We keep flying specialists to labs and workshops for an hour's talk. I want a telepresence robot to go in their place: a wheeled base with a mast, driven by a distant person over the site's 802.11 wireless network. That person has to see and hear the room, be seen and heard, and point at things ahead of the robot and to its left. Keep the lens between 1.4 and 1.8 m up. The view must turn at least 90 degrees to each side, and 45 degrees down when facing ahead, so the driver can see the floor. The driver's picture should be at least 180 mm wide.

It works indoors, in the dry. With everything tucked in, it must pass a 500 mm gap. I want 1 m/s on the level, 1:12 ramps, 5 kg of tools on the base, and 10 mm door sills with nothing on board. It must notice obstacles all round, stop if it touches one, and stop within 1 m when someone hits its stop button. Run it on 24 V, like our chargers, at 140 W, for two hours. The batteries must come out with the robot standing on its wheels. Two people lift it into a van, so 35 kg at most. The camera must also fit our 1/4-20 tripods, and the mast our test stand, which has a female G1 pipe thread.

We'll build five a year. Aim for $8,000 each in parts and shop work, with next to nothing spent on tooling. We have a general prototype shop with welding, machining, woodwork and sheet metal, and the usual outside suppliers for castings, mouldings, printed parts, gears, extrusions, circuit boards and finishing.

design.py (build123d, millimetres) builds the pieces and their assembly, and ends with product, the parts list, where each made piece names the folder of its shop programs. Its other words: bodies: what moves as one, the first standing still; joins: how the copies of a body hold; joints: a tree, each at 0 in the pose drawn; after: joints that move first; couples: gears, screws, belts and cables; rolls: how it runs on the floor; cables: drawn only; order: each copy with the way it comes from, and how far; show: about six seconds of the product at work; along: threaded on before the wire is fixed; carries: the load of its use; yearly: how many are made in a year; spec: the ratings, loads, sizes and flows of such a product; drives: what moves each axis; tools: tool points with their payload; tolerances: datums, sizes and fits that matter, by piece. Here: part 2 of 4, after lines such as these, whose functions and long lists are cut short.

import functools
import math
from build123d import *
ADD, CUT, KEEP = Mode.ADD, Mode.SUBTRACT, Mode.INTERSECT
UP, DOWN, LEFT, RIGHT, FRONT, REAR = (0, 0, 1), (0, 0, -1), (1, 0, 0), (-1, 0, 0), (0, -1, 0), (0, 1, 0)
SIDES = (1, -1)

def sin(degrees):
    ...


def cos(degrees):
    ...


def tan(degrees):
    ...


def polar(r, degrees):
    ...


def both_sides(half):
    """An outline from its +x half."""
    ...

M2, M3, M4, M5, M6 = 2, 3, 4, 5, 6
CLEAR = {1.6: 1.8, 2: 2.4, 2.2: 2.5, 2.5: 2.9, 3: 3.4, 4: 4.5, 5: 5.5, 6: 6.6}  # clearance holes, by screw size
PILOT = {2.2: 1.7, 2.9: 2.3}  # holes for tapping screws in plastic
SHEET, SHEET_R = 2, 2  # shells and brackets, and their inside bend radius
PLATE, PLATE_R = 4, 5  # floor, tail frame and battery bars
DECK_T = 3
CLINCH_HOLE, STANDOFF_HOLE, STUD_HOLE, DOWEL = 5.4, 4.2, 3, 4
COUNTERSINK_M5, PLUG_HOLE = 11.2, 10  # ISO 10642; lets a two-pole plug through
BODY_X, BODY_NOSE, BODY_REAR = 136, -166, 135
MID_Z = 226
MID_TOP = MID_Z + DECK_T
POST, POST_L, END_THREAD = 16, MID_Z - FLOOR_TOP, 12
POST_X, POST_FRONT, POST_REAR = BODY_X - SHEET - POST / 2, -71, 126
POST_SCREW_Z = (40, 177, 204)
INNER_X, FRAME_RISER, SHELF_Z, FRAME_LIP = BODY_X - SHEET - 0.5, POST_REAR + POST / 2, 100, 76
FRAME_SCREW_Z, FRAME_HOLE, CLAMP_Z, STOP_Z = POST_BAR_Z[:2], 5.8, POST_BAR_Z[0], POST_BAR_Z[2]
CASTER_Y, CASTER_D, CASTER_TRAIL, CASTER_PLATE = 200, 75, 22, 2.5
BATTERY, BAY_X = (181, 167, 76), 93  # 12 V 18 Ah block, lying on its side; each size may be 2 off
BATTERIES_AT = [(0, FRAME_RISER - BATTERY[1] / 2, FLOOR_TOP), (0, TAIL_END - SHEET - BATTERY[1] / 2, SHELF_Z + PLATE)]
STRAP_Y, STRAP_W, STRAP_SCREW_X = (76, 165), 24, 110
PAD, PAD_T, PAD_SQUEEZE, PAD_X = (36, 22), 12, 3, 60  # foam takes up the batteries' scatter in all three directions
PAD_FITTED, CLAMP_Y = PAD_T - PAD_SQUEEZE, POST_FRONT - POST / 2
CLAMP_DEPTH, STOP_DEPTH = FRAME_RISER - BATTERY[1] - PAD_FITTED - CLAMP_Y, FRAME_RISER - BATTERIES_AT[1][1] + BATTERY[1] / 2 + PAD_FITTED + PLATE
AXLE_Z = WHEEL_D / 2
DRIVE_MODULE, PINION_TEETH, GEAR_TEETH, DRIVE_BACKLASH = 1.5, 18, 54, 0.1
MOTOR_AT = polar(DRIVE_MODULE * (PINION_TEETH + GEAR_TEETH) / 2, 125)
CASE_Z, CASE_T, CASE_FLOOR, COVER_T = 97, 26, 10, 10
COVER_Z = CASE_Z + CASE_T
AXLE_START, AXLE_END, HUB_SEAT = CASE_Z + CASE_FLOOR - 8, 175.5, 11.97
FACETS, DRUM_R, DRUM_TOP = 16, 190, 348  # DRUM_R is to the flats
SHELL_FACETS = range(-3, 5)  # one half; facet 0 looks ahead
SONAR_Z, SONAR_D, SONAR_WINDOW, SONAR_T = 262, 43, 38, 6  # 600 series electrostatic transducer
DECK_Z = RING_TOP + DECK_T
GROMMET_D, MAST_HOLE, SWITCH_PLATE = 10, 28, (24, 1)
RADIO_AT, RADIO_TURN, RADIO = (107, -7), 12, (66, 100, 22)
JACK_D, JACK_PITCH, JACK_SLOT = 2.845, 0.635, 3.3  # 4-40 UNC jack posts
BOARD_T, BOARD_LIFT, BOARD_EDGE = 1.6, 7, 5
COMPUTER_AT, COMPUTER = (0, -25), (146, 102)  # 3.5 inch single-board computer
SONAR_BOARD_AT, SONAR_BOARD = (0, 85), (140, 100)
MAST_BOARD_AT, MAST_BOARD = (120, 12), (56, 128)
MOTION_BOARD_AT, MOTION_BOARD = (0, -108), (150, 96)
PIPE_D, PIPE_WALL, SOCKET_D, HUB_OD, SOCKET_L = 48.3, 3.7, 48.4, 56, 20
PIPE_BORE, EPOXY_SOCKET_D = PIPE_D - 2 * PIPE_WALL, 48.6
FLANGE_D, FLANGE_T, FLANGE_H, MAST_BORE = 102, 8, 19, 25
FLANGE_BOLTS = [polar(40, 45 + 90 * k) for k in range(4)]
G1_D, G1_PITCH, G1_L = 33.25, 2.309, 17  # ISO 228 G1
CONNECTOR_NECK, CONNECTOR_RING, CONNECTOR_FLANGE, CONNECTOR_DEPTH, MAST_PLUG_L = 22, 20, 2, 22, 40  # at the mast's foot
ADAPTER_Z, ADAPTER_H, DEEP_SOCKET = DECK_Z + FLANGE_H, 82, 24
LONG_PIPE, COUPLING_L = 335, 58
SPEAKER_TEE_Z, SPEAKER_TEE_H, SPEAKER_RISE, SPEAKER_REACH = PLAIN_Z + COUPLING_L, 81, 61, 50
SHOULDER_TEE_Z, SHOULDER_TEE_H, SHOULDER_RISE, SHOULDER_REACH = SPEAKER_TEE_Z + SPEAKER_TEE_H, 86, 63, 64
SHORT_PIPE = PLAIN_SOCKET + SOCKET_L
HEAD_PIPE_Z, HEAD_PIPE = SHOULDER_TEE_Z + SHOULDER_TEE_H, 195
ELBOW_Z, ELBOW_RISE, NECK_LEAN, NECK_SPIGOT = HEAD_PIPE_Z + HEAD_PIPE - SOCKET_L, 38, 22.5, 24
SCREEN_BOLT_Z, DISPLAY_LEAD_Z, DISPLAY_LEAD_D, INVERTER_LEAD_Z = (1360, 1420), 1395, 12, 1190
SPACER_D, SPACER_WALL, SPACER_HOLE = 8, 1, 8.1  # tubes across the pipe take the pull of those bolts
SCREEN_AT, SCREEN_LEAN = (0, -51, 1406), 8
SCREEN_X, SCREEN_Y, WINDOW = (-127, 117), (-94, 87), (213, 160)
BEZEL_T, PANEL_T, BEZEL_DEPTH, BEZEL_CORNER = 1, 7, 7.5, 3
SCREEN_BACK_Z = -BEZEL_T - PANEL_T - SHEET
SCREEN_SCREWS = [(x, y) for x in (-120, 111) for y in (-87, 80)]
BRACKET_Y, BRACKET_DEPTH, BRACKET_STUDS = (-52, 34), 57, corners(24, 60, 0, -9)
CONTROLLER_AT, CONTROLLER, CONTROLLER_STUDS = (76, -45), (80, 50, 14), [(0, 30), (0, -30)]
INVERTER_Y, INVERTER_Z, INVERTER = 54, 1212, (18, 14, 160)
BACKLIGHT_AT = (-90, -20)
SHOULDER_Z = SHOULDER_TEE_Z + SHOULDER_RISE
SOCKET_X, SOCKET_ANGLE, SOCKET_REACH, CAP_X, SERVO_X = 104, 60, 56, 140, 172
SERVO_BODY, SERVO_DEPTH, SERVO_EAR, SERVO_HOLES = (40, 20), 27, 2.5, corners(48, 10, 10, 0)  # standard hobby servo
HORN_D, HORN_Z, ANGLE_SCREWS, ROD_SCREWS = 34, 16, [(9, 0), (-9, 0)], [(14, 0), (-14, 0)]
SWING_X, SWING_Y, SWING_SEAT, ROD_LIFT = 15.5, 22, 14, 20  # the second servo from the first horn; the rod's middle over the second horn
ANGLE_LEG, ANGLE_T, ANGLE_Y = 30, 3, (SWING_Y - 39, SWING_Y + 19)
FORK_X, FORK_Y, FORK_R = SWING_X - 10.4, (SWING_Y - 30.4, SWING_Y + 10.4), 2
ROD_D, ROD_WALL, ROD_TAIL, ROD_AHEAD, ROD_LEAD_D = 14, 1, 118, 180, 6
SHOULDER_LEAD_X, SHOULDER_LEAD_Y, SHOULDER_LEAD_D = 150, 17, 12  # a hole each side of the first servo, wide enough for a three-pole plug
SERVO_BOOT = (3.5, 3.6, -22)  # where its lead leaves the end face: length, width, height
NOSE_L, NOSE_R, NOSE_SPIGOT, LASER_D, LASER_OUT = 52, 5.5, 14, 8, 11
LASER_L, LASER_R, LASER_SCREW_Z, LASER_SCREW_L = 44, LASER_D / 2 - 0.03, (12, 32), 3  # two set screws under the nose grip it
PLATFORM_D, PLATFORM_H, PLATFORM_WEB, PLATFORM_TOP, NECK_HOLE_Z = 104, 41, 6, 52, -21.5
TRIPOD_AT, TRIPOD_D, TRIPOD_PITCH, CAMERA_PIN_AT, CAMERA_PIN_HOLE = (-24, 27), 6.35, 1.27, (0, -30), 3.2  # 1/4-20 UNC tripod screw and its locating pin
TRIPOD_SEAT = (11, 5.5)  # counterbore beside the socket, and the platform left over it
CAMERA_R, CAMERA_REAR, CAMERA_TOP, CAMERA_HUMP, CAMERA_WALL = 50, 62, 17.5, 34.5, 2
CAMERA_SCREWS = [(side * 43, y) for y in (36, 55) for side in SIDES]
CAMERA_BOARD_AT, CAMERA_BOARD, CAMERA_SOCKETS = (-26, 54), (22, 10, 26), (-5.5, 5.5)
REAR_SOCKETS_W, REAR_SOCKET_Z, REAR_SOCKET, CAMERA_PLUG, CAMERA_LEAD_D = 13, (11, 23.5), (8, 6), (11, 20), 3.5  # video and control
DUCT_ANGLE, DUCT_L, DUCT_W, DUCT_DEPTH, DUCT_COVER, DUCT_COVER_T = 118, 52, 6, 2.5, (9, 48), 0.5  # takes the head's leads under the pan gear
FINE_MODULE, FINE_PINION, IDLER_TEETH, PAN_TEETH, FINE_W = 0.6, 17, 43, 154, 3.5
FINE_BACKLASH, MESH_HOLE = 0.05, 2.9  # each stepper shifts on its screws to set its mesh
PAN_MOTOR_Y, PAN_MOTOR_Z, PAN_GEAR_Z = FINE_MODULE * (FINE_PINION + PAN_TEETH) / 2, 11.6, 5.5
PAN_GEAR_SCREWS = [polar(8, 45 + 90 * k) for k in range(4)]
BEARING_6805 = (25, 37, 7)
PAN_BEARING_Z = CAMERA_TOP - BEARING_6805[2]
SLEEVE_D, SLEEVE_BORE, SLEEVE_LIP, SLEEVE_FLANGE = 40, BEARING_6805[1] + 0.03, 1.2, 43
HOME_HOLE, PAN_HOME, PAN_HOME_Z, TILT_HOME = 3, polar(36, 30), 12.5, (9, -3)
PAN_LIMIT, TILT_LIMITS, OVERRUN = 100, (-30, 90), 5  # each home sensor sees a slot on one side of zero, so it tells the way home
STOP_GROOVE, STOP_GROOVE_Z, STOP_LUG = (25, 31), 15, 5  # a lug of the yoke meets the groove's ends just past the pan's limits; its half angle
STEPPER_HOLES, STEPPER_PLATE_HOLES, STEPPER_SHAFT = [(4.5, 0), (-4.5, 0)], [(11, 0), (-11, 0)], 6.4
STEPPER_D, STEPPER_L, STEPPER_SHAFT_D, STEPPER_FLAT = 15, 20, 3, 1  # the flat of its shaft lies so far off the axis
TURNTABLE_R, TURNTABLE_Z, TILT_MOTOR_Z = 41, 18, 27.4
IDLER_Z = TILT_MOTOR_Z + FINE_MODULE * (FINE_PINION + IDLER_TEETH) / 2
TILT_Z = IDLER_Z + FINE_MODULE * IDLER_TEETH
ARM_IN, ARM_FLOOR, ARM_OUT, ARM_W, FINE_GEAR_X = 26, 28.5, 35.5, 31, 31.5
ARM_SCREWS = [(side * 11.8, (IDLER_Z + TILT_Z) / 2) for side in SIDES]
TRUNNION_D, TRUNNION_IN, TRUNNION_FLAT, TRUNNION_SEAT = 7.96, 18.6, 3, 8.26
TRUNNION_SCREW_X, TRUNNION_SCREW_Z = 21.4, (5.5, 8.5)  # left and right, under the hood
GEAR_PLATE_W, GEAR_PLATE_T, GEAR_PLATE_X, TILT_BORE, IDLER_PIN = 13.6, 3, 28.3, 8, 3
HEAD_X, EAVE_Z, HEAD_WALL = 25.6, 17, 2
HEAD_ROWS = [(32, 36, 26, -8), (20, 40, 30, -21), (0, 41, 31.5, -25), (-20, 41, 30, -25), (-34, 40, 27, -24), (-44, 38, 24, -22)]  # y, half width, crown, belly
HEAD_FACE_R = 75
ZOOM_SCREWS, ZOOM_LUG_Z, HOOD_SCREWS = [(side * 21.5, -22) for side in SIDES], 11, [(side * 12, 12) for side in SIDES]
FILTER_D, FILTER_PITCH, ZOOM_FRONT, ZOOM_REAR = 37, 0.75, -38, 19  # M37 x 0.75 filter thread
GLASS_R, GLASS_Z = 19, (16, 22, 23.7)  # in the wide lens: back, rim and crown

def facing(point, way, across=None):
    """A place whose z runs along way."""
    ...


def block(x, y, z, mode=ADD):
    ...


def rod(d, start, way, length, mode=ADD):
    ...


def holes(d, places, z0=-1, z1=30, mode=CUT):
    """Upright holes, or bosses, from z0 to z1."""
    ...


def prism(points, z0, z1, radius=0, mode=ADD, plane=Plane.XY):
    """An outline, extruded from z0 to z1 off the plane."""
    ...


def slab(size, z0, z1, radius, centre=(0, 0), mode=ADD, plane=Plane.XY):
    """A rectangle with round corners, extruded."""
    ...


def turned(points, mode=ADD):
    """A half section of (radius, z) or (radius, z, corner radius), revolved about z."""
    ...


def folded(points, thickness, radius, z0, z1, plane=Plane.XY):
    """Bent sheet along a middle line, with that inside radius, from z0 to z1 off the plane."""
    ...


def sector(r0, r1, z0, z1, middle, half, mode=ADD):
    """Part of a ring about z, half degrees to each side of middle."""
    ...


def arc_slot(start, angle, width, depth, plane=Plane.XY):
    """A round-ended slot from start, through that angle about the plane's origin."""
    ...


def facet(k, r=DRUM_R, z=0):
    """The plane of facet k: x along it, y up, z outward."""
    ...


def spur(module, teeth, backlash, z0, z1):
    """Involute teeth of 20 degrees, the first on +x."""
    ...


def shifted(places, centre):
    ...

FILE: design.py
def make_jack_post():
    with BuildPart() as post:
        prism([polar(4.75 / 2 / cos(30), 60 * k) for k in range(6)], 0, 4)
        holes(JACK_D, [(0, 0)], -6, 0, ADD)
        holes(JACK_D, [(0, 0)], 0.8, 4)
    return post.part


def make_lead_bush():
    """Its flange lies on a 2 mm sheet at z = 0, and its neck ends flush with the far side."""
    with BuildPart() as bush:
        turned([(2.5, -SHEET), (PLUG_HOLE / 2, -SHEET), (PLUG_HOLE / 2, 0), (6, 0), (6, 1.5), (4, 2), (3.3, 8), (2.5, 8)])
    return bush.part


def make_panel_part(head, height, neck, length, crown=1, mouth=0):
    """A round switch, lamp or socket: its head on the panel at z = 0, its threaded neck behind."""
    with BuildPart() as part:
        turned([(0, height), (head / 2, height, crown), (head / 2, 0), (neck / 2, 0), (neck / 2, -length), (0, -length)])
        if mouth:
            holes(mouth, [(0, 0)], 0.5, height)
    return part.part


def make_network_socket():
    with BuildPart() as socket:
        slab((17, 16), 0, 4, 1)
        holes(12, [(0, 0)], -16, 0, ADD)
        block((-6, 6), (-4, 4), (0.5, 4), CUT)
    return socket.part


def make_antenna_stub():
    with BuildPart() as stub:
        turned([(0, 22), (4, 22), (4, 8), (7, 6), (7, 0), (4, 0), (4, -11), (0, -11)])
        rod(16, (0, 9, 26), FRONT, 20)
        fillet(stub.edges().filter_by(GeomType.CIRCLE).filter_by(lambda e: e.radius > 7.5), 2)
    return stub.part


def make_grommet(bore, hole):
    r = hole / 2
    with BuildPart() as grommet:
        turned([(bore / 2, 1.5), (r + 2, 1.5, 1), (r + 2, 0), (r, 0), (r, -DECK_T), (r + 0.7, -DECK_T), (r, -DECK_T - 2), (bore / 2, -DECK_T - 2)])
    return grommet.part


def make_radio():
    w, l, h = RADIO
    with BuildPart() as radio:
        slab((w, l), 0, h, 4)
        fillet(radio.edges().group_by(Axis.Z)[-1], 2.5)
        holes(76, [(-w / 2, -l / 2)], h - 1, h + 1)  # the lamp's corner is sunk
        holes(7, [(-w / 2 + 14, -l / 2 + 16)], h - 1, h, ADD)
    return radio.part


# ---- Mast
FLANGE_OUTSIDE = [(G1_D / 2, FLANGE_H), (21, FLANGE_H, 2), (21, FLANGE_T + 2, 2), (FLANGE_D / 2 - 22, FLANGE_T), (FLANGE_D / 2, FLANGE_T, 3),
                  (FLANGE_D / 2, 0.5), (FLANGE_D / 2 - 0.5, 0), (G1_D / 2, 0)]
ADAPTER_NECK = [(24, 31), (22, 34), (22, 37), (24, 42.5)]  # between the lower bead and the bell
ADAPTER_OUTSIDE = [(MAST_BORE / 2, -G1_L), (G1_D / 2 - 1.6, -G1_L), (G1_D / 2, 1.6 - G1_L), (G1_D / 2, -5), (G1_D / 2 - 1.7, -5), (G1_D / 2 - 1.7, 0),
                   (18, 0), (18, 20), (24, 22, 1.5), *ADAPTER_NECK, (28, 53, 12), (28, 69), (30.5, 71.5, 2), (30.5, ADAPTER_H, 2),
                   (EPOXY_SOCKET_D / 2 + 0.8, ADAPTER_H)]
ADAPTER_INSIDE = [(EPOXY_SOCKET_D / 2, ADAPTER_H - 0.8), (EPOXY_SOCKET_D / 2, ADAPTER_H - DEEP_SOCKET), (PIPE_BORE / 2, ADAPTER_H - DEEP_SOCKET),
                  (MAST_BORE / 2, 36)]


def make_flange():
    with BuildPart() as flange:
        turned(FLANGE_OUTSIDE)
        holes(CLEAR[6], FLANGE_BOLTS)
    return flange.part


def make_adapter():
    """Nipple and reducer in one; its shoulder seats on the flange at z = 0."""
    with BuildPart() as adapter:
        turned(ADAPTER_OUTSIDE + ADAPTER_INSIDE)
    return adapter.part


def make_mast_socket():
    """Its flange lies on the backing plate, at z = 0."""
    with BuildPart() as socket:
        holes(CONNECTOR_NECK, [(0, 0)], -CONNECTOR_DEPTH, 0, ADD)
        holes(MAST_HOLE - 2, [(0, 0)], 0, CONNECTOR_FLANGE, ADD)
        holes(CONNECTOR_RING, [(0, 0)], CONNECTOR_FLANGE, CONNECTOR_FLANGE + 8, ADD)
    return socket.part


def make_mast_plug():
    with BuildPart() as connector:
        r = MAST_BORE / 2 - 1
        turned([(0, 8.5), (CONNECTOR_RING / 2, 8.5), (CONNECTOR_RING / 2, 0), (r, 0), (r, MAST_PLUG_L, 0.8), (0, MAST_PLUG_L)])
    return connector.part


def make_pipe(length):
    with BuildPart() as pipe:
        with BuildSketch():
            Circle(PIPE_D / 2)
            Circle(PIPE_BORE / 2, mode=CUT)
        extrude(amount=length)
    return pipe.part


def make_long_pipe():
    return make_pipe(LONG_PIPE)


def make_short_pipe():
    return make_pipe(SHORT_PIPE)


def make_head_pipe():
    with BuildPart() as pipe:
        add(make_pipe(HEAD_PIPE))
        for z in SCREEN_BOLT_Z:
            rod(SPACER_HOLE, (-PIPE_D, 0, z - HEAD_PIPE_Z), LEFT, 2 * PIPE_D, CUT)
        rod(DISPLAY_LEAD_D, (0, 0, DISPLAY_LEAD_Z - HEAD_PIPE_Z), REAR, PIPE_D, CUT)
    return pipe.part


def make_spacer():
    return make_ring(SPACER_D - 2 * SPACER_WALL, SPACER_D, PIPE_D)


def make_coupling(socket, band):
    """band: how far the beads at its ends stand out; ribs run between them."""
    r, bore = HUB_OD / 2, SOCKET_D / 2
    outside = [(r + band, 0, 2), (r + band, 9, 1.5), (r, 11)] if band else [(r, 0, 1)]
    end = [(PIPE_BORE / 2, socket), (bore, socket), (bore, 0.8), (bore + 0.8, 0), *outside]
    with BuildPart() as coupling:
        turned(end + [(p[0], COUPLING_L - p[1], *p[2:]) for p in reversed(end)])
        if band:
            for side in SIDES:
                rod(4, (0, side * r, 6), UP, COUPLING_L - 12)
    return coupling.part


def bend(d, radius, start, angle, mode=ADD):
    """A round bar that rises at start and turns toward +x."""
    with BuildSketch(Plane.XY.offset(start)) as section:
        Circle(d / 2)
    revolve(section.sketch, Axis((radius, 0, start), REAR), angle, mode=mode)


def make_tee(height, rise, reach, street):
    """Sanitary tee with its branch toward +x. A street tee ends in a spigot at the top, the other in a hub."""
    sweep_r, body, hub, bore = 36, 25, HUB_OD / 2, SOCKET_D / 2
    top = [(body, height), (PIPE_D / 2, height), (PIPE_D / 2, height + SOCKET_L)] if street else [(body, height - 2), (hub, height),
        (hub, height + SOCKET_L)]
    mouth = SOCKET_L - 6 * street
    with BuildPart() as tee:
        turned([(0, 0), (hub, 0, 1), (hub, SOCKET_L, 1), (body, SOCKET_L + 2), *top, (0, height + SOCKET_L)])
        bend(2 * body - 1, sweep_r, rise - sweep_r, 90)
        rod(2 * body - 1, (sweep_r, 0, rise), LEFT, reach - sweep_r)
        rod(HUB_OD - 3, (reach, 0, rise), RIGHT, mouth + 2)
        if street:
            turned([(PIPE_D / 2, height), (hub + 0.5, height), (hub + 0.5, height + SOCKET_L), (PIPE_D / 2, height + SOCKET_L)], CUT)
        holes(PIPE_BORE, [(0, 0)], -1, height + SOCKET_L + 1)
        bend(PIPE_BORE - 1, sweep_r, rise - sweep_r, 90, CUT)
        rod(PIPE_BORE - 1, (sweep_r, 0, rise), LEFT, reach, CUT)
        rod(2 * bore, (reach, 0, rise), RIGHT, mouth, CUT)
        holes(2 * bore, [(0, 0)], 0, SOCKET_L)
        if street:  # drilled for the inverter's lead
            rod(PLUG_HOLE, (0, 0, INVERTER_LEAD_Z - SPEAKER_TEE_Z), RIGHT, HUB_OD, CUT)
        else:
            holes(2 * bore, [(0, 0)], height, height + SOCKET_L)
    return tee.part


def make_elbow():
    """Street elbow of 22.5 degrees, which turns toward +x."""
    radius = 26
    lead = radius * tan(NECK_LEAN / 2)
    way = Vector(sin(NECK_LEAN), 0, cos(NECK_LEAN))
    with BuildPart() as elbow:
        turned([(0, 0), (HUB_OD / 2, 0, 1), (HUB_OD / 2, SOCKET_L + 2, 1), (PIPE_D / 2, SOCKET_L + 5), (0, SOCKET_L + 5)])
        for d, mode, start in ((PIPE_D, ADD, SOCKET_L), (PIPE_BORE, CUT, 0)):
            holes(d, [(0, 0)], start, ELBOW_RISE - lead, mode)
            bend(d, radius, ELBOW_RISE - lead, NECK_LEAN, mode)
            rod(d, Vector(0, 0, ELBOW_RISE) + way * lead, way, NECK_SPIGOT - lead, mode)
        holes(SOCKET_D, [(0, 0)], 0, SOCKET_L)
    return elbow.part


def make_speaker():
    with BuildPart() as speaker:
        turned([(0, 1), (5, 0.5, 8), (8.5, -2.5), (20, 2), (22, 3.6, 1), (24, 2.4), (24, 4), (27, 4, 1), (27, 0), (PIPE_D / 2, 0), (PIPE_D / 2, -7),
                (13, -12), (13, -22), (0, -22)])
    return speaker.part


# ---- Screen
SCREEN = Location(SCREEN_AT, (90 - SCREEN_LEAN, 0, 0))
SCREEN_SIZE = (SCREEN_X[1] - SCREEN_X[0], SCREEN_Y[1] - SCREEN_Y[0])
SCREEN_MIDDLE = (sum(SCREEN_X) / 2, sum(SCREEN_Y) / 2)
SCREEN_STUDS = BRACKET_STUDS + shifted(CONTROLLER_STUDS, CONTROLLER_AT)
BRACKET_X = PIPE_D / 2 + SHEET


def make_bezel():
    t, stop = BEZEL_T, 14  # the rims stop short of the corner screws
    with BuildPart() as bezel:
        slab(SCREEN_SIZE, -t, 0, BEZEL_CORNER, SCREEN_MIDDLE)
        for k in range(4):
            out, length = Vector(*polar(1, 90 * k)), SCREEN_SIZE[1 - k % 2] - 2 * stop
            rim = Plane(Vector(*SCREEN_MIDDLE) + out * SCREEN_SIZE[k % 2] / 2, x_dir=out, z_dir=UP)
            prism([(-2 * t, -length / 2), (1, -length / 2), (1, length / 2), (-2 * t, length / 2)], -2, 1, mode=CUT, plane=rim)
            for side in SIDES:
                slab((7 * t, 1.2 * t), -2, 1, 0.5, (0, side * (length / 2 + 0.6 * t)), CUT, rim)
            folded([(-4 * t, -t / 2), (-t / 2, -t / 2), (-t / 2, -BEZEL_DEPTH)], t, t, -length / 2, length / 2,
                   Plane(rim.origin, x_dir=out, z_dir=-rim.y_dir))
        slab(WINDOW, -2, 1, 1, mode=CUT)
        holes(CLEAR[2.5], SCREEN_SCREWS, -2, 1)
    return bezel.part


def make_display():
    with BuildPart() as panel:
        slab((SCREEN_SIZE[0] - 4, SCREEN_SIZE[1] - 4), 0, PANEL_T, 2, SCREEN_MIDDLE)
        holes(CLEAR[2.5], SCREEN_SCREWS)
    return panel.part


def make_screen_back():
    with BuildPart() as back:
        slab(SCREEN_SIZE, 0, SHEET, 3, SCREEN_MIDDLE)
        slab((135, 14), 0, SHEET, 2, (0, SCREEN_Y[0]))  # tongue
        holes(CLEAR[2.5], SCREEN_SCREWS)
        holes(STUD_HOLE, SCREEN_STUDS)
        slab((8, 30), -1, 3, 3, CONTROLLER_AT, CUT)  # way for the panel's flat lead
        holes(PLUG_HOLE, [BACKLIGHT_AT])
    return back.part


def make_screen_bracket():
    """A channel that straddles the mast; z = 0 lies on the screen's back."""
    x = BRACKET_X - SHEET / 2
    with BuildPart() as bracket:
        folded(both_sides([(x, -BRACKET_DEPTH), (x, -SHEET / 2)]), SHEET, SHEET_R, -BRACKET_Y[1], -BRACKET_Y[0], Plane.XZ)
        holes(CLEAR[3], BRACKET_STUDS, -3, 1)
        for z in SCREEN_BOLT_Z:
            rod(CLEAR[5], ((SCREEN * Pos(0, 0, SCREEN_BACK_Z)).inverse() * Pos(-PIPE_D, 0, z)).position, LEFT, 2 * PIPE_D, CUT)
    return bracket.part


def make_controller():
    with BuildPart() as box:
        slab(CONTROLLER[:2], -CONTROLLER[2], 0, 3)
        slab((14, CONTROLLER[1] + 20), -2, 0, 4)
        holes(CLEAR[3], CONTROLLER_STUDS, -3, 1)
        rod(8, (CONTROLLER[0] / 2, -6, -8), LEFT, 14)  # its plug
    return box.part


INVERTER_SCREW_Z = (-6, 6)
INVERTER_BACK = INVERTER_Y + INVERTER[1] / 2


def make_inverter_bracket():
    """About the lower screen bolt."""
    x, y = -BRACKET_X - SHEET / 2, INVERTER_BACK + SHEET / 2
    with BuildPart() as bracket:
        folded([(x, -10), (x, y), (INVERTER[0] / 2, y)], SHEET, SHEET_R, -12, 12)
        rod(CLEAR[5], (-PIPE_D, 0, 0), LEFT, PIPE_D, CUT)
        for z in INVERTER_SCREW_Z:
            rod(CLEAR[3], (0, INVERTER_Y, z), REAR, 20, CUT)
    return bracket.part


def make_inverter():
    with BuildPart() as inverter:
        slab(INVERTER[:2], 0, INVERTER[2], 5)
        holes(7, [(0, 0)], -7, 0, ADD)
        for z in INVERTER_SCREW_Z:
            rod(M3, (0, INVERTER[1] / 2, SCREEN_BOLT_Z[0] + z - INVERTER_Z), FRONT, 5.5, CUT)
    return inverter.part


# ---- Shoulder and pointer
def make_shoulder():
    """Along x from the mast's axis: spigot, open socket, and the cap that holds the first servo."""
    fork, way = Vector(SOCKET_X, 0, 0), Vector(cos(SOCKET_ANGLE), -sin(SOCKET_ANGLE), 0)
    mouth, start = fork + way * SOCKET_REACH, SHOULDER_REACH - SOCKET_L
    with BuildPart() as shoulder:
        rod(PIPE_D - 0.3, (start, 0, 0), LEFT, CAP_X - start)
        rod(HUB_OD, (CAP_X, 0, 0), LEFT, SERVO_X - CAP_X)
        chamfer(shoulder.edges().group_by(Axis.X)[0], 0.8)
        fillet(shoulder.edges().group_by(Axis.X)[-1], 3)
        slab((26, 30), CAP_X + 2, SERVO_X, 4, (0, 24), plane=Plane.YZ)
        rod(PIPE_D - 1, fork, way, SOCKET_REACH)
        rod(HUB_OD, mouth, -way, SOCKET_L - 2)
        rod(PIPE_BORE, (start, 0, 0), LEFT, SERVO_X - 9 - start, CUT)
        rod(PIPE_BORE - 1, fork, way, SOCKET_REACH, CUT)
        rod(SOCKET_D, mouth, -way, SOCKET_L - 6, CUT)
        block((SERVO_X - SERVO_DEPTH - 0.5, SERVO_X), (-10.4, 10.4), (-10.4, 30.4), CUT)
        block((SERVO_X - 10, SERVO_X), (-SERVO_BOOT[1] / 2 - 0.2, SERVO_BOOT[1] / 2 + 0.2), (-11.5 - SERVO_BOOT[0], 0), CUT)  # way in for its lead
        for z, y in SERVO_HOLES:
            rod(PILOT[2.9], (SERVO_X, y, z), RIGHT, 9, CUT)
        holes(SHOULDER_LEAD_D, [(SHOULDER_LEAD_X, side * SHOULDER_LEAD_Y) for side in SIDES], 0, HUB_OD)
    return shoulder.part


def make_servo():
    """Its ears stand on z = 0, its output on the z axis."""
    with BuildPart() as servo:
        slab(SERVO_BODY, -SERVO_DEPTH, 9, 1.5, (10, 0))
        slab((54, 18), 0, SERVO_EAR, 1.5, (10, 0))
        rod(SERVO_BOOT[1], (-10, 0, SERVO_BOOT[2]), RIGHT, SERVO_BOOT[0])
        holes(13, [(0, 0)], 9, 11, ADD)
        holes(6, [(0, 0)], 3, 11)
        holes(CLEAR[3], SERVO_HOLES)
    return servo.part

def make_servo_horn():
    with BuildPart() as horn:
        turned([(0, 3.1), (2.95, 3.1), (2.95, 11.2), (4.5, 11.2), (4.5, HORN_Z - 3), (HORN_D / 2, HORN_Z - 3), (HORN_D / 2, HORN_Z), (0, HORN_Z)])
        holes(M3, ANGLE_SCREWS + ROD_SCREWS)
    return horn.part


def make_pointer_angle():
    """Extruded angle, with z to the rear. The leg along y hangs on the first horn; the second servo slides into the fork of the other."""
    with BuildPart() as angle:
        prism([(0, 0), (ANGLE_LEG, 0), (ANGLE_LEG, ANGLE_T), (ANGLE_T, ANGLE_T), (ANGLE_T, ANGLE_LEG), (0, ANGLE_LEG)], *ANGLE_Y)
        slab((2 * ANGLE_LEG, FORK_Y[1] - FORK_Y[0]), -ANGLE_T, 0, FORK_R, (FORK_X + ANGLE_LEG, sum(FORK_Y) / 2), CUT, Plane.XZ)
        for along, across in SERVO_HOLES:
            rod(M3, (SWING_X + across, 0, SWING_Y - along), REAR, ANGLE_T, CUT)
        for z, _ in ANGLE_SCREWS:
            rod(CLEAR[3], (0, SWING_SEAT, z), LEFT, ANGLE_T, CUT)
    return angle.part


def make_saddle():
    with BuildPart() as saddle:
        slab((HORN_D + 4, ROD_D), 0, ROD_LIFT - 3, 3)
        rod(ROD_D, (-HORN_D, 0, ROD_LIFT), LEFT, 2 * HORN_D, CUT)
        holes(CLEAR[3], ROD_SCREWS)
    return saddle.part


def make_pointer_rod():
    """Along x from its pivot."""
    with BuildPart() as tube:
        rod(ROD_D, (-ROD_TAIL, 0, 0), LEFT, ROD_TAIL + ROD_AHEAD)
        rod(ROD_D - 2 * ROD_WALL, (-ROD_TAIL, 0, 0), LEFT, ROD_TAIL + ROD_AHEAD, CUT)
        holes(CLEAR[3], ROD_SCREWS, -ROD_D, ROD_D)
        holes(ROD_LEAD_D, [(0, 0)], 0, ROD_D)
    return tube.part


def make_rod_plug():
    """Shuts the rod's tail, and fills it under the screws."""
    with BuildPart() as plug:
        rod(ROD_D - 2 * ROD_WALL - 0.4, (-ROD_TAIL, 0, 0), LEFT, ROD_TAIL + 19)
        chamfer(plug.edges().sort_by(Axis.X)[-1], 0.6)
        rod(ROD_D, (-ROD_TAIL, 0, 0), RIGHT, 2)
        holes(CLEAR[3], ROD_SCREWS, -ROD_D, ROD_D)
        block((-3, 9), (-2, ROD_D), (-4, ROD_D), CUT)  # the laser's lead passes beside the front screw
        block((9, 20), (3, ROD_D), (-ROD_D, ROD_D), CUT)
    return plug.part


NOSE_OUTSIDE = [(LASER_D / 2, NOSE_L), (5, NOSE_L), (NOSE_R, NOSE_L - 0.5), (NOSE_R, 0), (5.9, 0), (5.9, 0.5 - NOSE_SPIGOT), (5.4, -NOSE_SPIGOT),
                (LASER_D / 2, -NOSE_SPIGOT)]


def make_pointer_nose():
    with BuildPart() as nose:
        turned(NOSE_OUTSIDE)
        for z in LASER_SCREW_Z:
            rod(M2, (0, 0, z), LEFT, ROD_D, CUT)
    return nose.part


def make_laser():
    with BuildPart() as laser:
        turned([(0, -LASER_L), (LASER_R, -LASER_L), (LASER_R, 0), (4.8, 0), (4.8, 6), (3, LASER_OUT), (1.5, LASER_OUT),
                (1.5, LASER_OUT - 2), (0, LASER_OUT - 2)])
    return laser.part


# ---- Camera
PLATFORM_OUTSIDE = [(0, 0), (PLATFORM_D / 2 - 0.5, 0), (PLATFORM_D / 2, -0.5), (PLATFORM_D / 2, -3), (27.5, -16), (27.5, 0.5 - PLATFORM_H),
                    (27, -PLATFORM_H), (SOCKET_D / 2 + 0.6, -PLATFORM_H)]
PLATFORM_INSIDE = [(SOCKET_D / 2, 0.6 - PLATFORM_H), (SOCKET_D / 2, NECK_SPIGOT - PLATFORM_TOP), (PIPE_BORE / 2, NECK_SPIGOT - PLATFORM_TOP),
                   (PIPE_BORE / 2, -PLATFORM_WEB), (0, -PLATFORM_WEB)]
MICROPHONE_D, CAMERA_PIN = 6, (3.1, 4.5)
NECK_LEAD_D, NECK_LEAD_ANGLES = CAMERA_PLUG[0] + 1, (90, 45)  # a hole for each of the camera's plugs


def make_platform():
    with BuildPart() as platform:
        turned(PLATFORM_OUTSIDE + PLATFORM_INSIDE)
        holes(CLEAR[6], [TRIPOD_AT], -PLATFORM_H, 1)
        holes(TRIPOD_SEAT[0], [TRIPOD_AT], -PLATFORM_H, -TRIPOD_SEAT[1])
        holes(CAMERA_PIN[0], [CAMERA_PIN_AT], -CAMERA_PIN[1], 1)
        rod(MICROPHONE_D, (0, 0, NECK_HOLE_Z), FRONT, 40, CUT)
        for angle in NECK_LEAD_ANGLES:
            rod(NECK_LEAD_D, (0, 0, NECK_HOLE_Z), (*polar(1, angle), 0), 40, CUT)
    return platform.part


def make_microphone():
    with BuildPart() as capsule:
        turned([(0, 0), (MICROPHONE_D / 2 - 0.03, 0, 0.5), (MICROPHONE_D / 2 - 0.03, -6), (0, -6)])
    return capsule.part


def camera_plan(inset, z):
    """Round in front, square behind."""
    with BuildSketch(Plane.XY.offset(z)) as plan:
        Circle(CAMERA_R - inset)
        Rectangle(2 * (CAMERA_R - inset), CAMERA_REAR - inset, align=(Align.CENTER, Align.MIN))
        fillet(plan.vertices().group_by(Axis.Y)[-1], 7 - inset)
    return plan.sketch


def make_camera_floor(duct=True):
    with BuildPart() as floor:
        extrude(camera_plan(0, 0), PLATE)
        holes(TRIPOD_D, [TRIPOD_AT])
        holes(CAMERA_PIN_HOLE, [CAMERA_PIN_AT])
        holes(CLEAR[3], CAMERA_SCREWS)
        holes(CLEAR[3], [(CAMERA_BOARD_AT[0] + x, CAMERA_BOARD_AT[1]) for x in CAMERA_SOCKETS])
        if duct:
            with BuildSketch(Plane.XY.offset(PLATE)):
                with Locations(polar(DUCT_L / 2, DUCT_ANGLE)):
                    SlotCenterToCenter(DUCT_L, DUCT_W, DUCT_ANGLE)
            extrude(amount=-DUCT_DEPTH, mode=CUT)
    return floor.part


def make_duct_cover():
    with BuildPart() as cover:
        slab((DUCT_COVER[1] - DUCT_COVER[0], DUCT_W + 4), 0, DUCT_COVER_T, 1, (sum(DUCT_COVER) / 2, 0))
    return cover.part


WINDOW_ANGLE, WINDOW_Z, CAMERA_LAMP_Z = 60, (5.2, 15.2), 12.5


def window_band(r0, r1, gap=0, mode=ADD):
    sector(r0, r1, WINDOW_Z[0] - gap, WINDOW_Z[1] + gap, -90, WINDOW_ANGLE + gap, mode)


def camera_hump(inset):
    """The raised rear of the camera's base, round the turntable."""
    with BuildPart() as hump:
        extrude(camera_plan(inset, PLATE), CAMERA_HUMP - inset - PLATE)
        prism([(14 + 2 * inset, 0), (14 + 2 * inset, CAMERA_TOP - 3), (44 + inset, CAMERA_HUMP), (70, CAMERA_HUMP), (70, 0)], -60, 60, mode=KEEP,
              plane=Plane.YZ)
        holes(2 * (TURNTABLE_R + 0.6 + 0.8 * inset), [(0, 0)], 0, 50)
    return hump.part


def make_camera_base():
    with BuildPart() as base:
        extrude(camera_plan(0, PLATE), CAMERA_TOP - PLATE)
        fillet(base.edges().group_by(Axis.Z)[-1], 2)
        add(camera_hump(0))
        extrude(camera_plan(CAMERA_WALL, PLATE), CAMERA_TOP - PLATE - CAMERA_WALL, mode=CUT)
        add(camera_hump(CAMERA_WALL), mode=CUT)
        # groove for the pan's stop lug, and seat of the pan bearing's sleeve
        holes(2 * STOP_GROOVE[1] + 3, [(0, 0)], STOP_GROOVE_Z - CAMERA_WALL, CAMERA_TOP, ADD)
        sector(*STOP_GROOVE, STOP_GROOVE_Z, CAMERA_TOP + 1, -90, PAN_LIMIT + OVERRUN + STOP_LUG, CUT)
        holes(SLEEVE_FLANGE + 1, [(0, 0)], PAN_BEARING_Z, CAMERA_TOP, ADD)
        holes(SLEEVE_D + 0.4, [(0, 0)])
        # bosses for the home sensor, the floor and the pan motor
        holes(8, [PAN_HOME], PAN_HOME_Z, CAMERA_TOP - 1, ADD)
        for x, y in CAMERA_SCREWS:
            block((x - math.copysign(3.5, x), x + math.copysign(5.5, x)), (y - 3.5, y + 3.5), (PLATE, CAMERA_TOP - 1))
        holes(PILOT[2.9], CAMERA_SCREWS, PLATE, PLATE + 10)
        holes(6, shifted(STEPPER_PLATE_HOLES, (0, PAN_MOTOR_Y)), PAN_MOTOR_Z, CAMERA_HUMP - 1, ADD)
        holes(PILOT[2.2], shifted(STEPPER_PLATE_HOLES, (0, PAN_MOTOR_Y)), PAN_MOTOR_Z, PAN_MOTOR_Z + 7)
        # sockets, front band and lamp
        holes(8.6, [(CAMERA_BOARD_AT[0] + x, CAMERA_BOARD_AT[1]) for x in CAMERA_SOCKETS], CAMERA_TOP, CAMERA_HUMP + 1)
        slab((REAR_SOCKETS_W + 0.6, 8), 0, PLATE + CAMERA_BOARD[2] + 0.3, 1, (CAMERA_BOARD_AT[0], CAMERA_REAR), CUT)
        window_band(CAMERA_R - 0.8, CAMERA_R + 1, 0.2, CUT)
        rod(3.1, (0, -CAMERA_R + 4, CAMERA_LAMP_Z), FRONT, 6, CUT)
    return base.part


SLEEVE_OUTSIDE = [(SLEEVE_D / 2 - 0.3, BEARING_6805[2]), (SLEEVE_D / 2, BEARING_6805[2] - 0.3), (SLEEVE_D / 2, 0), (SLEEVE_FLANGE / 2, 0),
                  (SLEEVE_FLANGE / 2, -SLEEVE_LIP)]
SLEEVE_INSIDE = [(SLEEVE_BORE / 2 + 0.3, BEARING_6805[2]), (SLEEVE_BORE / 2, BEARING_6805[2] - 0.3), (SLEEVE_BORE / 2, 0), (17, 0), (17, -SLEEVE_LIP)]


def make_bearing_sleeve():
    """Gives the pan bearing a turned seat in the sintered base."""
    with BuildPart() as sleeve:
        turned(SLEEVE_OUTSIDE + SLEEVE_INSIDE[::-1])
    return sleeve.part


def make_sensor_window():
    with BuildPart() as window:
        window_band(CAMERA_R - 0.8, CAMERA_R + 0.4)
        rod(3.4, (0, -CAMERA_R + 4, CAMERA_LAMP_Z), FRONT, 6, CUT)
    return window.part


def make_camera_board():
    """Two spare sockets stand on top; the two in use look through the rear wall."""
    rear, top = CAMERA_REAR - CAMERA_BOARD_AT[1], CAMERA_BOARD[2]
    with BuildPart() as board:
        slab(CAMERA_BOARD[:2], 0, top, 1)
        block((-REAR_SOCKETS_W / 2, REAR_SOCKETS_W / 2), (0, rear), (0, top))
        holes(8, [(x, 0) for x in CAMERA_SOCKETS], top, top + 10, ADD)
        holes(M3, [(x, 0) for x in CAMERA_SOCKETS], 0, 5.5)
        for z in REAR_SOCKET_Z:
            rod(REAR_SOCKET[0], (0, rear, z - PLATE), FRONT, REAR_SOCKET[1], CUT)
    return board.part


def make_camera_plug():
    nose, r, length = REAR_SOCKET[0] / 2, CAMERA_PLUG[0] / 2, CAMERA_PLUG[1]
    with BuildPart() as connector:
        turned([(0, 0.5 - REAR_SOCKET[1]), (nose, 0.5 - REAR_SOCKET[1], 0.5), (nose, 0), (r, 0), (r, length - 7, 2), (3, length - 5), (2.5, length),
                (0, length)])
        holes(CAMERA_LEAD_D + 0.1, [(0, 0)], -REAR_SOCKET[1], length)
    return connector.part


def make_stepper():
    with BuildPart() as stepper:
        slab((12, 10), -9, 0, 1)
        holes(STEPPER_D, [(0, 0)], -STEPPER_L, -9, ADD)
        holes(4, [(0, 0)], 0, 0.8, ADD)
        holes(3.06, [(0, 0)], -6, 1)
        holes(1.6, STEPPER_HOLES, -3, 0)
    return stepper.part


def make_stepper_shaft():
    with BuildPart() as shaft:
        r = STEPPER_SHAFT_D / 2 - 0.01
        turned([(0, -5.9), (r, -5.9), (r, STEPPER_SHAFT - 0.3), (r - 0.3, STEPPER_SHAFT), (0, STEPPER_SHAFT)])
        block((STEPPER_FLAT - 0.02, 2), (-2, 2), (STEPPER_SHAFT - FINE_W, STEPPER_SHAFT), CUT)
    return shaft.part


def make_stepper_plate():
    with BuildPart() as plate:
        slab((28, 10), 0, 1, 2)
        holes(4.2, [(0, 0)])
        holes(CLEAR[1.6], STEPPER_HOLES)
        holes(MESH_HOLE, STEPPER_PLATE_HOLES)
    return plate.part


IDLER_BORE, PAN_PILOT = IDLER_PIN + 0.03, 10


def make_fine_pinion():
    with BuildPart() as pinion:
        spur(FINE_MODULE, FINE_PINION, FINE_BACKLASH, 0, FINE_W)
        holes(STEPPER_SHAFT_D, [(0, 0)])
        block((STEPPER_FLAT, 2), (-2, 2), (0, FINE_W))  # flat for the shaft
    return pinion.part


def make_idler():
    with BuildPart() as idler:
        spur(FINE_MODULE, IDLER_TEETH, FINE_BACKLASH, 0, FINE_W)
        holes(IDLER_BORE, [(0, 0)])
    return idler.part


PAN_GEAR_W, PAN_HUB_D, PAN_SPIGOT, PAN_RECESS = 3, 28, BEARING_6805[0] - 0.02, (21, 8.5)
PAN_HUB_H, PAN_GEAR_H = PAN_BEARING_Z - PAN_GEAR_Z, CAMERA_TOP - PAN_GEAR_Z
PAN_HUB = [(PAN_SPIGOT / 2 - 0.4, PAN_GEAR_H), (PAN_SPIGOT / 2, PAN_GEAR_H - 0.4), (PAN_SPIGOT / 2, PAN_HUB_H), (PAN_HUB_D / 2, PAN_HUB_H),
           (PAN_HUB_D / 2, PAN_GEAR_W)]


def make_pan_gear():
    """Its spigot passes through the pan bearing, whose inner ring is shut in between the hub and the yoke."""
    with BuildPart() as gear:
        spur(FINE_MODULE, PAN_TEETH, FINE_BACKLASH, 0, PAN_GEAR_W)
        turned([(0, PAN_GEAR_H), *PAN_HUB, (0, PAN_GEAR_W)])
        holes(PAN_RECESS[0], [(0, 0)], 0, PAN_RECESS[1])
        holes(PAN_PILOT, [(0, 0)])
        holes(CLEAR[2.2], PAN_GEAR_SCREWS)
        arc_slot(PAN_HOME, PAN_LIMIT + OVERRUN, HOME_HOLE, PAN_GEAR_W)
    return gear.part


TRUNNION_END, TRUNNION_BORE = ARM_FLOOR + 1.8, 5
TRUNNION_TIP = [(TRUNNION_D / 2 - 0.4, TRUNNION_IN), (TRUNNION_D / 2, TRUNNION_IN + 0.4)]
TRUNNION_OUTSIDE = [*TRUNNION_TIP, (TRUNNION_D / 2, ARM_FLOOR + 0.3), (5.5, ARM_FLOOR + 0.3)]
GEAR_CENTRES = TILT_Z - IDLER_Z


def make_tilt_gear():
    """Gear and left trunnion in one; z runs outward from the middle of the head. A screw draws its flat against the bowl."""
    with BuildPart() as gear:
        spur(FINE_MODULE, IDLER_TEETH, FINE_BACKLASH, FINE_GEAR_X, FINE_GEAR_X + FINE_W)
        turned([(0, TRUNNION_IN), *TRUNNION_TIP, (TRUNNION_D / 2, FINE_GEAR_X), (0, FINE_GEAR_X)])
        block((TRUNNION_FLAT, 5), (-5, 5), (TRUNNION_IN, HEAD_X), CUT)
        rod(M2, (-TRUNNION_D, 0, TRUNNION_SCREW_X), LEFT, 2 * TRUNNION_D, CUT)
    return gear.part


def make_trunnion():
    with BuildPart() as trunnion:
        turned([(TRUNNION_BORE / 2, TRUNNION_IN), *TRUNNION_OUTSIDE, (5.5, TRUNNION_END), (TRUNNION_BORE / 2, TRUNNION_END)])
        rod(M2, (0, 0, TRUNNION_SCREW_X), LEFT, TRUNNION_D, CUT)
    return trunnion.part


def make_gear_plate():
    """Holds the idler's pin, at the origin, and the tilt gear's bearing at their true centres."""
    with BuildPart() as plate:
        with BuildSketch():
            with Locations((GEAR_CENTRES / 2, 0)):
                SlotCenterToCenter(GEAR_CENTRES, GEAR_PLATE_W)
        extrude(amount=GEAR_PLATE_T)
        holes(IDLER_PIN, [(0, 0)])
        holes(TILT_BORE, [(GEAR_CENTRES, 0)])
    return plate.part


def arm_outline(x):
    with BuildSketch(Plane.YZ.offset(x)) as outline:
        with Locations((0, TILT_Z)):
            Circle(ARM_W / 2)
            Rectangle(ARM_W, TILT_Z - TURNTABLE_Z, align=(Align.CENTER, Align.MAX))
    return outline.sketch


def make_yoke():
    """Turntable and both arms. The tilt motor lies in a tunnel across it, the gears in the left arm, the leads in the right."""
    pilot, gear_room = PAN_PILOT / 2 - 0.15, FINE_MODULE * (IDLER_TEETH + 2) + 1.2
    with BuildPart() as yoke:
        turned([(0, CAMERA_TOP - 3), (pilot - 0.4, CAMERA_TOP - 3), (pilot, CAMERA_TOP - 2.6), (pilot, CAMERA_TOP),
                (PAN_HUB_D / 2, CAMERA_TOP), (PAN_HUB_D / 2, TURNTABLE_Z), (TURNTABLE_R, TURNTABLE_Z), (TURNTABLE_R, 19.3, 0.5), (33, 22, 10),
                (14, 31), (0, 31)])
        slab((28, 12), -ARM_IN - 1, ARM_IN + 1, 5, (0, TILT_MOTOR_Z), plane=Plane.YZ)
        rod(STEPPER_D + 3.4, (ARM_IN + 1, 0, TILT_MOTOR_Z), RIGHT, STEPPER_L + 0.5)
        for side in SIDES:
            block((side * ARM_OUT, side * 50), (-50, 50), (0, 50), CUT)
            extrude(arm_outline(side * ARM_IN), ARM_OUT - ARM_IN, dir=(side, 0, 0))
            for z in (IDLER_Z, TILT_Z):
                rod(gear_room, (side * ARM_FLOOR, 0, z), (side, 0, 0), 10, CUT)
            slab((28.6, 12.2), side * ARM_FLOOR, side * 40, 2, (0, TILT_MOTOR_Z), CUT, Plane.YZ)
            block((side * ARM_FLOOR, side * 40), (-7, 7), (TILT_MOTOR_Z, TILT_Z), CUT)
            for y, z in ARM_SCREWS:
                rod(PILOT[2.2], (side * ARM_OUT, y, z), (-side, 0, 0), 6.5, CUT)
        rod(TRUNNION_SEAT, (0, 0, TILT_Z), RIGHT, 40, CUT)
        sector(STOP_GROOVE[0] + 0.6, STOP_GROOVE[1] - 0.6, STOP_GROOVE_Z + 0.5, TURNTABLE_Z + 1, -90, STOP_LUG)
        # seat of the gear plate, with room for the tilt gear's shaft and the end of the idler's pin
        slab((GEAR_PLATE_W + 0.6, GEAR_CENTRES + GEAR_PLATE_W + 0.6), GEAR_PLATE_X, ARM_OUT, 5, (0, (IDLER_Z + TILT_Z) / 2), CUT, Plane.YZ)
        rod(TILT_BORE + 1, (0, 0, TILT_Z), LEFT, 40, CUT)
        rod(IDLER_PIN + 0.3, (ARM_IN + 1.2, 0, IDLER_Z), LEFT, 10, CUT)
        # tunnel for the tilt motor and the leads
        rod(STEPPER_D + 0.6, (ARM_FLOOR - STEPPER_L - 0.5, 0, TILT_MOTOR_Z), LEFT, 40, CUT)
        rod(7, (-40, 0, TILT_MOTOR_Z), LEFT, 80, CUT)
        for y, _ in STEPPER_PLATE_HOLES:
            rod(PILOT[2.2], (ARM_FLOOR, y, TILT_MOTOR_Z), RIGHT, 7, CUT)
        holes(7, [(0, 0)], 0, TILT_MOTOR_Z)
        holes(PILOT[2.2], PAN_GEAR_SCREWS, CAMERA_TOP, CAMERA_TOP + 7)
        rod(HOME_HOLE, (-ARM_FLOOR, TILT_HOME[0], TILT_Z + TILT_HOME[1]), LEFT, ARM_FLOOR - ARM_IN, CUT)
    return yoke.part


ARM_COVER_T = 1.5


def make_arm_cover():
    with BuildPart() as cover:
        extrude(arm_outline(0), ARM_COVER_T)
        chamfer(cover.faces().sort_by(Axis.X)[-1].edges(), 0.5)
        for y, z in ARM_SCREWS:
            rod(CLEAR[2.2], (0, y, z), LEFT, 2, CUT)
    return cover.part


def make_home_sensor():
    with BuildPart() as sensor:
        slab((5, 4), 0, 2.5, 0.4)
    return sensor.part


@functools.cache
def head_loft(part, inset=0):
    """The "hood" above the eaves, or the "bowl" below them; with inset, the room inside."""
    sections = []
    for k, (y, half, crown, belly) in enumerate(HEAD_ROWS):
        y += inset * ((k == len(HEAD_ROWS) - 1) - (k == 0))
        eave = EAVE_Z - inset if part == "hood" else EAVE_Z + inset
        with BuildSketch(Plane.XZ.offset(-y)) as section:
            with BuildLine():
                if part == "hood":
                    w, edge = half - 4 * inset, EAVE_Z + 2.5 - inset / 2
                    ThreePointArc((w, edge), (0, crown - inset), (-w, edge))
                    Polyline((-w, edge), (-w, eave), (w, eave), (w, edge))
                else:
                    w = half - 0.5 - inset
                    EllipticalCenterArc((0, EAVE_Z), w, EAVE_Z - belly - inset, start_angle=180, arc_size=180)
                    Polyline(*([(w, EAVE_Z), (w, eave), (-w, eave), (-w, EAVE_Z)] if inset else [(w, EAVE_Z), (-w, EAVE_Z)]))
            make_face()
        sections.append(section.sketch.face().outer_wire())
    return Solid.make_loft(sections)


def head_face(inset=0):
    """Seen from above, the head's face is an arc."""
    holes(2 * (HEAD_FACE_R - inset), [(0, HEAD_ROWS[-1][0] + HEAD_FACE_R + 0.2)], -40, 40, KEEP)


def make_head_bowl():
    reach = ARM_W / 2 + 1.5
    with BuildPart() as room:
        add(head_loft("bowl", HEAD_WALL))
        block((HEAD_WALL - HEAD_X, HEAD_X - HEAD_WALL), (ZOOM_FRONT - 1, 50), (-40, 40), KEEP)
    with BuildPart() as bowl:
        add(head_loft("bowl"))
        head_face()
        for side in SIDES:  # the arms' sweep
            fore = (-reach * cos(30), reach * sin(30))
            prism([(60, 30), (fore[0] + 25 * sin(30), fore[1] + 25 * cos(30)), (fore[0] - 60 * sin(30), fore[1] - 60 * cos(30)), (60, -50)],
                  side * HEAD_X, side * 50, mode=CUT, plane=Plane.YZ)
            rod(2 * reach + 1, (side * HEAD_X, 0, 0), (side, 0, 0), 30, CUT)
        add(room.part, mode=CUT)
        # bosses for the trunnions and the zoom block
        for side, top in zip(SIDES, TRUNNION_SCREW_Z):
            slab((14, top + 7), side * TRUNNION_IN, side * (HEAD_X - 0.5), 4, (0, (top - 7) / 2), plane=Plane.YZ)
            holes(CLEAR[2], [(side * TRUNNION_SCREW_X, 0)], 0, top)
        for x, y in ZOOM_SCREWS:
            block((math.copysign(18.6, x), math.copysign(HEAD_X - 1, x)), (y - 3.5, y + 3.5), (ZOOM_LUG_Z - 9, ZOOM_LUG_Z))
        holes(PILOT[2.2], ZOOM_SCREWS, ZOOM_LUG_Z - 6.5, ZOOM_LUG_Z)
        # the screws draw the left trunnion against a flat, and the right one against the top of its seat
        rod(TRUNNION_SEAT, (0, 0, 0), LEFT, 40, CUT)
        block((TRUNNION_IN, HEAD_X), (-3, 3), (TRUNNION_FLAT, 4.5))
        holes(CLEAR[2], [(TRUNNION_SCREW_X, 0)], 0, TRUNNION_SCREW_Z[0])
        rod(TRUNNION_SEAT, (0, 0, (TRUNNION_D - TRUNNION_SEAT) / 2), RIGHT, 40, CUT)
        arc_slot(TILT_HOME, TILT_LIMITS[0] - 3 * OVERRUN, HOME_HOLE, HEAD_WALL, Plane.YZ.offset(-HEAD_X))
        rod(FILTER_D + 0.6, (0, ZOOM_FRONT, 0), FRONT, 10, CUT)
        for x, z in HOOD_SCREWS:
            rod(CLEAR[2.2], (x, HEAD_ROWS[0][0], z), FRONT, 3, CUT)
    return bowl.part


def make_hood():
    inside = HEAD_ROWS[0][0] - HEAD_WALL
    with BuildPart() as panel:  # an oval is sunk into the brow
        with BuildSketch(Plane.XY.offset(EAVE_Z)):
            with Locations((0, -42)):
                Ellipse(34, 40)
        extrude(amount=20)
        add(Pos(0, 0, -0.6) * head_loft("hood"), mode=CUT)
    with BuildPart() as room:
        add(head_loft("hood", 2.5))
        head_face(2.5)
    with BuildPart() as hood:
        add(head_loft("hood"))
        add(panel.part, mode=CUT)
        head_face()
        add(room.part, mode=CUT)
        rod(FILTER_D + 0.6, (0, ZOOM_FRONT + 2, 0), FRONT, 10, CUT)
        for x, z in HOOD_SCREWS:
            block((x - 3.5, x + 3.5), (inside - 7, inside), (z - 3.5, EAVE_Z + 5))
            rod(PILOT[2.2], (x, inside, z), FRONT, 7, CUT)
    return hood.part


def make_zoom_block():
    with BuildPart() as zoom:
        rod(36, (0, ZOOM_REAR, 0), FRONT, ZOOM_REAR - ZOOM_FRONT - 8)
        rod(FILTER_D + 2, (0, ZOOM_FRONT, 0), REAR, 8)
        rod(FILTER_D, (0, ZOOM_FRONT, 0), REAR, 5, CUT)
        block((-23.3, 23.3), (ZOOM_SCREWS[0][1] - 3.5, ZOOM_SCREWS[0][1] + 3.5), (ZOOM_LUG_Z, ZOOM_LUG_Z + 1.5))
        holes(CLEAR[2.2], ZOOM_SCREWS)
    return zoom.part


def make_wide_lens():
    """z runs forward from the zoom block's mouth."""
    with BuildPart() as lens:
        turned([(15, -4), (FILTER_D / 2, -4), (FILTER_D / 2, 7), (20.5, 7), (21, 16), (24, 21.5), (24, 26, 0.8), (22, 26), (22, 23.5), (GLASS_R, GLASS_Z[1]),
                (GLASS_R, GLASS_Z[0]), (GLASS_R - 1, GLASS_Z[0])])
    return lens.part


def make_lens_glass():
    with BuildPart() as glass:
        turned([(0, GLASS_Z[0]), (GLASS_R, GLASS_Z[0]), (GLASS_R, GLASS_Z[1]), (11, GLASS_Z[2], 40), (0, GLASS_Z[2])])
    return glass.part


# ---- Standard parts
def make_screw(d, length, head, height, kind):
    """kind: "cap", "button" or "pan". The origin lies under the head."""
    r, tip = d / 2, (0.4 * d, 0.1 * d) if kind != "pan" else (0.1 * d, 0.8 * d)
    crown = {"cap": [(head / 2, 0.9 * height), (0.45 * head, height)],
             "button": [(head / 2, 0.15 * height), (0.4 * head, 0.65 * height, 0.3 * head), (0.2 * head, height)],
             "pan": [(head / 2, height, 0.45 * height)]}[kind]
    with BuildPart() as screw:
        turned([(0, -length), (tip[0], -length), (r, tip[1] - length), (r, 0), (head / 2, 0), *crown, (0, height)])
        if kind == "pan":
            block((-0.28 * head, 0.28 * head), (-0.1 * d, 0.1 * d), (0.4 * height, height), CUT)
            block((-0.1 * d, 0.1 * d), (-0.28 * head, 0.28 * head), (0.4 * height, height), CUT)
        else:
            prism([polar(d * (0.46 if kind == "cap" else 0.35), 60 * k) for k in range(6)], 0.4 * height, height, mode=CUT)
    return screw.part


def cap_screw(d, length):  # ISO 4762
    return make_screw(d, length, {1.6: 3, 2: 3.8, 3: 5.5, 4: 7, 5: 8.5, TRIPOD_D: 9.5}[d], d, "cap")


def set_screw(d, length):  # ISO 4026; the origin lies on its top face
    with BuildPart() as screw:
        turned([(0, -length), (d / 4, -length), (d / 2, d / 4 - length), (d / 2, 0), (0, 0)])
        prism([polar(0.26 * d, 60 * k) for k in range(6)], -0.6 * d, 0, mode=CUT)
    return screw.part


def button_screw(d, length):  # ISO 7380
    return make_screw(d, length, {2.5: 4.7, 3: 5.7, 4: 7.6, 5: 9.5, 6: 10.5}[d], 0.55 * d, "button")


def tapping_screw(d, length):
    return make_screw(d, length, 1.9 * d, 0.83 * d, "pan")


def sunk_screw(length):  # ISO 10642 M5, with the origin on top of the head
    r, head = M5 / 2, COUNTERSINK_M5 / 2
    with BuildPart() as screw:
        turned([(0, -length), (r - 0.5, -length), (r, 0.5 - length), (r, r - head), (head, 0), (0, 0)])
        prism([polar(0.35 * M5, 60 * k) for k in range(6)], -2.2, 0, mode=CUT)
    return screw.part


def make_thumb_screw():
    with BuildPart() as screw:
        turned([(0, -12), (1.6, -12), (2, -11.6), (2, 0), (5, 0), (5, 4), (8, 4, 0.5), (8, 12, 1), (0, 12)])
    return screw.part


def make_nut(d, flats, height):
    with BuildPart() as nut:
        prism([polar(flats / 2 / cos(30), 60 * k) for k in range(6)], 0, height)
        holes(d, [(0, 0)])
    return nut.part


def make_ring(bore, outside, height):
    """A washer, a bearing's ring or a standoff."""
    with BuildPart() as ring:
        turned([(bore / 2, 0), (outside / 2, 0), (outside / 2, height), (bore / 2, height)])
    return ring.part


def make_pin(d, length):
    with BuildPart() as pin:
        turned([(0, 0), (0.4 * d, 0), (d / 2, 0.1 * d), (d / 2, length - 0.1 * d), (0.4 * d, length), (0, length)])
    return pin.part


def make_stud():
    with BuildPart() as stud:
        turned([(0, 0), (1.5, 0), (1.5, 7.6), (1.15, 8), (0, 8)])
    return stud.part


def make_clinch_nut():
    with BuildPart() as nut:
        turned([(2, -0.9), (CLINCH_HOLE / 2, -0.9), (CLINCH_HOLE / 2, 0), (3.95, 0), (3.95, 2), (2, 2)])
    return nut.part


def make_toggle():
    with BuildPart() as toggle:
        block((-6.5, 6.5), (-4, 4), (-10, 0))
        block((-5, 5), (-0.4, 0.4), (-15, -10))
        turned([(0, 0), (3, 0), (3, 8.5), (1.3, 8.5), (1.6, 18, 1.4), (0, 18)])
    return toggle.part


def make_led():
    with BuildPart() as led:
        turned([(0, 0), (1.9, 0), (1.9, 1), (1.5, 1), (1.5, 5.16, 1.4), (0, 5.16)])
        block((-1.5, 1.5), (-0.25, 0.25), (-4, 0))
    return led.part


# ---- Where things stand
def up_at(places, z):
    return [Pos(x, y, z) for x, y in places]


def down_at(places, z):
    return [Pos(x, y, z) * Rot(180, 0, 0) for x, y in places]


def within(frames, places):
    return [frame * place for frame in frames for place in places]


DRIVES = [facing((0, 0, AXLE_Z), (side, 0, 0), (0, side, 0)) for side in SIDES]  # left, right
GEAR_TURN = Rot(0, 0, math.degrees(math.atan2(MOTOR_AT[1], MOTOR_AT[0])))  # a tooth of the gear points at the pinion
PINION_TURN = GEAR_TURN * Rot(0, 0, 180 / PINION_TEETH)
AXLES = within(DRIVES, [GEAR_TURN])
MOTORS = within(DRIVES, [Pos(*MOTOR_AT, CASE_Z)])
AXLE_BEARINGS = within(DRIVES, [Pos(0, 0, AXLE_START), Pos(0, 0, COVER_Z)])
SIDE_PLATES = [facing((x, 0, 0), LEFT, REAR) for x in (BODY_X - SHEET, -BODY_X)]
LINK_FUSE = facing((POST_X - POST / 2, POST_FRONT, POST_SCREW_Z[1]), RIGHT, FRONT)
CASTER = Pos(0, CASTER_Y, SHELF_Z)
CASTER_AXLE = (0, CASTER_Y + CASTER_TRAIL, CASTER_D / 2)

STRAPS = [Pos(0, y, battery[2]) for y, battery in zip(STRAP_Y, BATTERIES_AT)]
CLAMP_PLACE, STOP_PLACE = Pos(0, CLAMP_Y, CLAMP_Z), Pos(0, FRAME_RISER, STOP_Z) * Rot(0, 0, 180)
PAD_PAIR = up_at([(side * PAD_X, 0) for side in SIDES], 0)
PADS = within([*within(STRAPS, [Pos(0, 0, BATTERY[2] - PAD_SQUEEZE)]), CLAMP_PLACE * facing((0, CLAMP_DEPTH, 0), REAR, LEFT),
               STOP_PLACE * facing((0, STOP_DEPTH - PLATE, 0), FRONT, LEFT)], PAD_PAIR)
PADS += within(STRAPS, [facing((BATTERY[0] / 2 - PAD_SQUEEZE, 0, BATTERY[2] / 2), LEFT, UP)])
BATTERY_HOLDERS = {"Battery strap-1": (1, 2, 9), "Battery strap-2": (3, 4, 10), "Battery clamp-1": (5, 6), "Battery stop-1": (7, 8)}  # and their pads
SHELLS = [Pos(0, 0, MID_TOP) * Rot(0, 0, turn) for turn in (0, 180)]
SONARS = [facet(SHELL_FACETS[0] + k, DRUM_R - SHEET, SONAR_Z).location for k in range(FACETS)]
BOARD_Z, UNDER_BOARD_Z = MID_TOP + BOARD_LIFT, MID_Z - BOARD_LIFT
COMPUTER_PLACE, SONAR_BOARD_PLACE, MAST_BOARD_PLACE = up_at([COMPUTER_AT, SONAR_BOARD_AT, MAST_BOARD_AT], BOARD_Z)
MOTION_BOARD_PLACE = down_at([MOTION_BOARD_AT], UNDER_BOARD_Z)[0]
RADIO_PLACE = Pos(*RADIO_AT, DECK_Z) * Rot(0, 0, RADIO_TURN)
SCREEN_BACK = SCREEN * Pos(0, 0, SCREEN_BACK_Z)
FIRST_SERVO = facing((SERVO_X, 0, SHOULDER_Z), LEFT, UP)
ANGLE = Pos(SERVO_X + HORN_Z, 0, SHOULDER_Z)
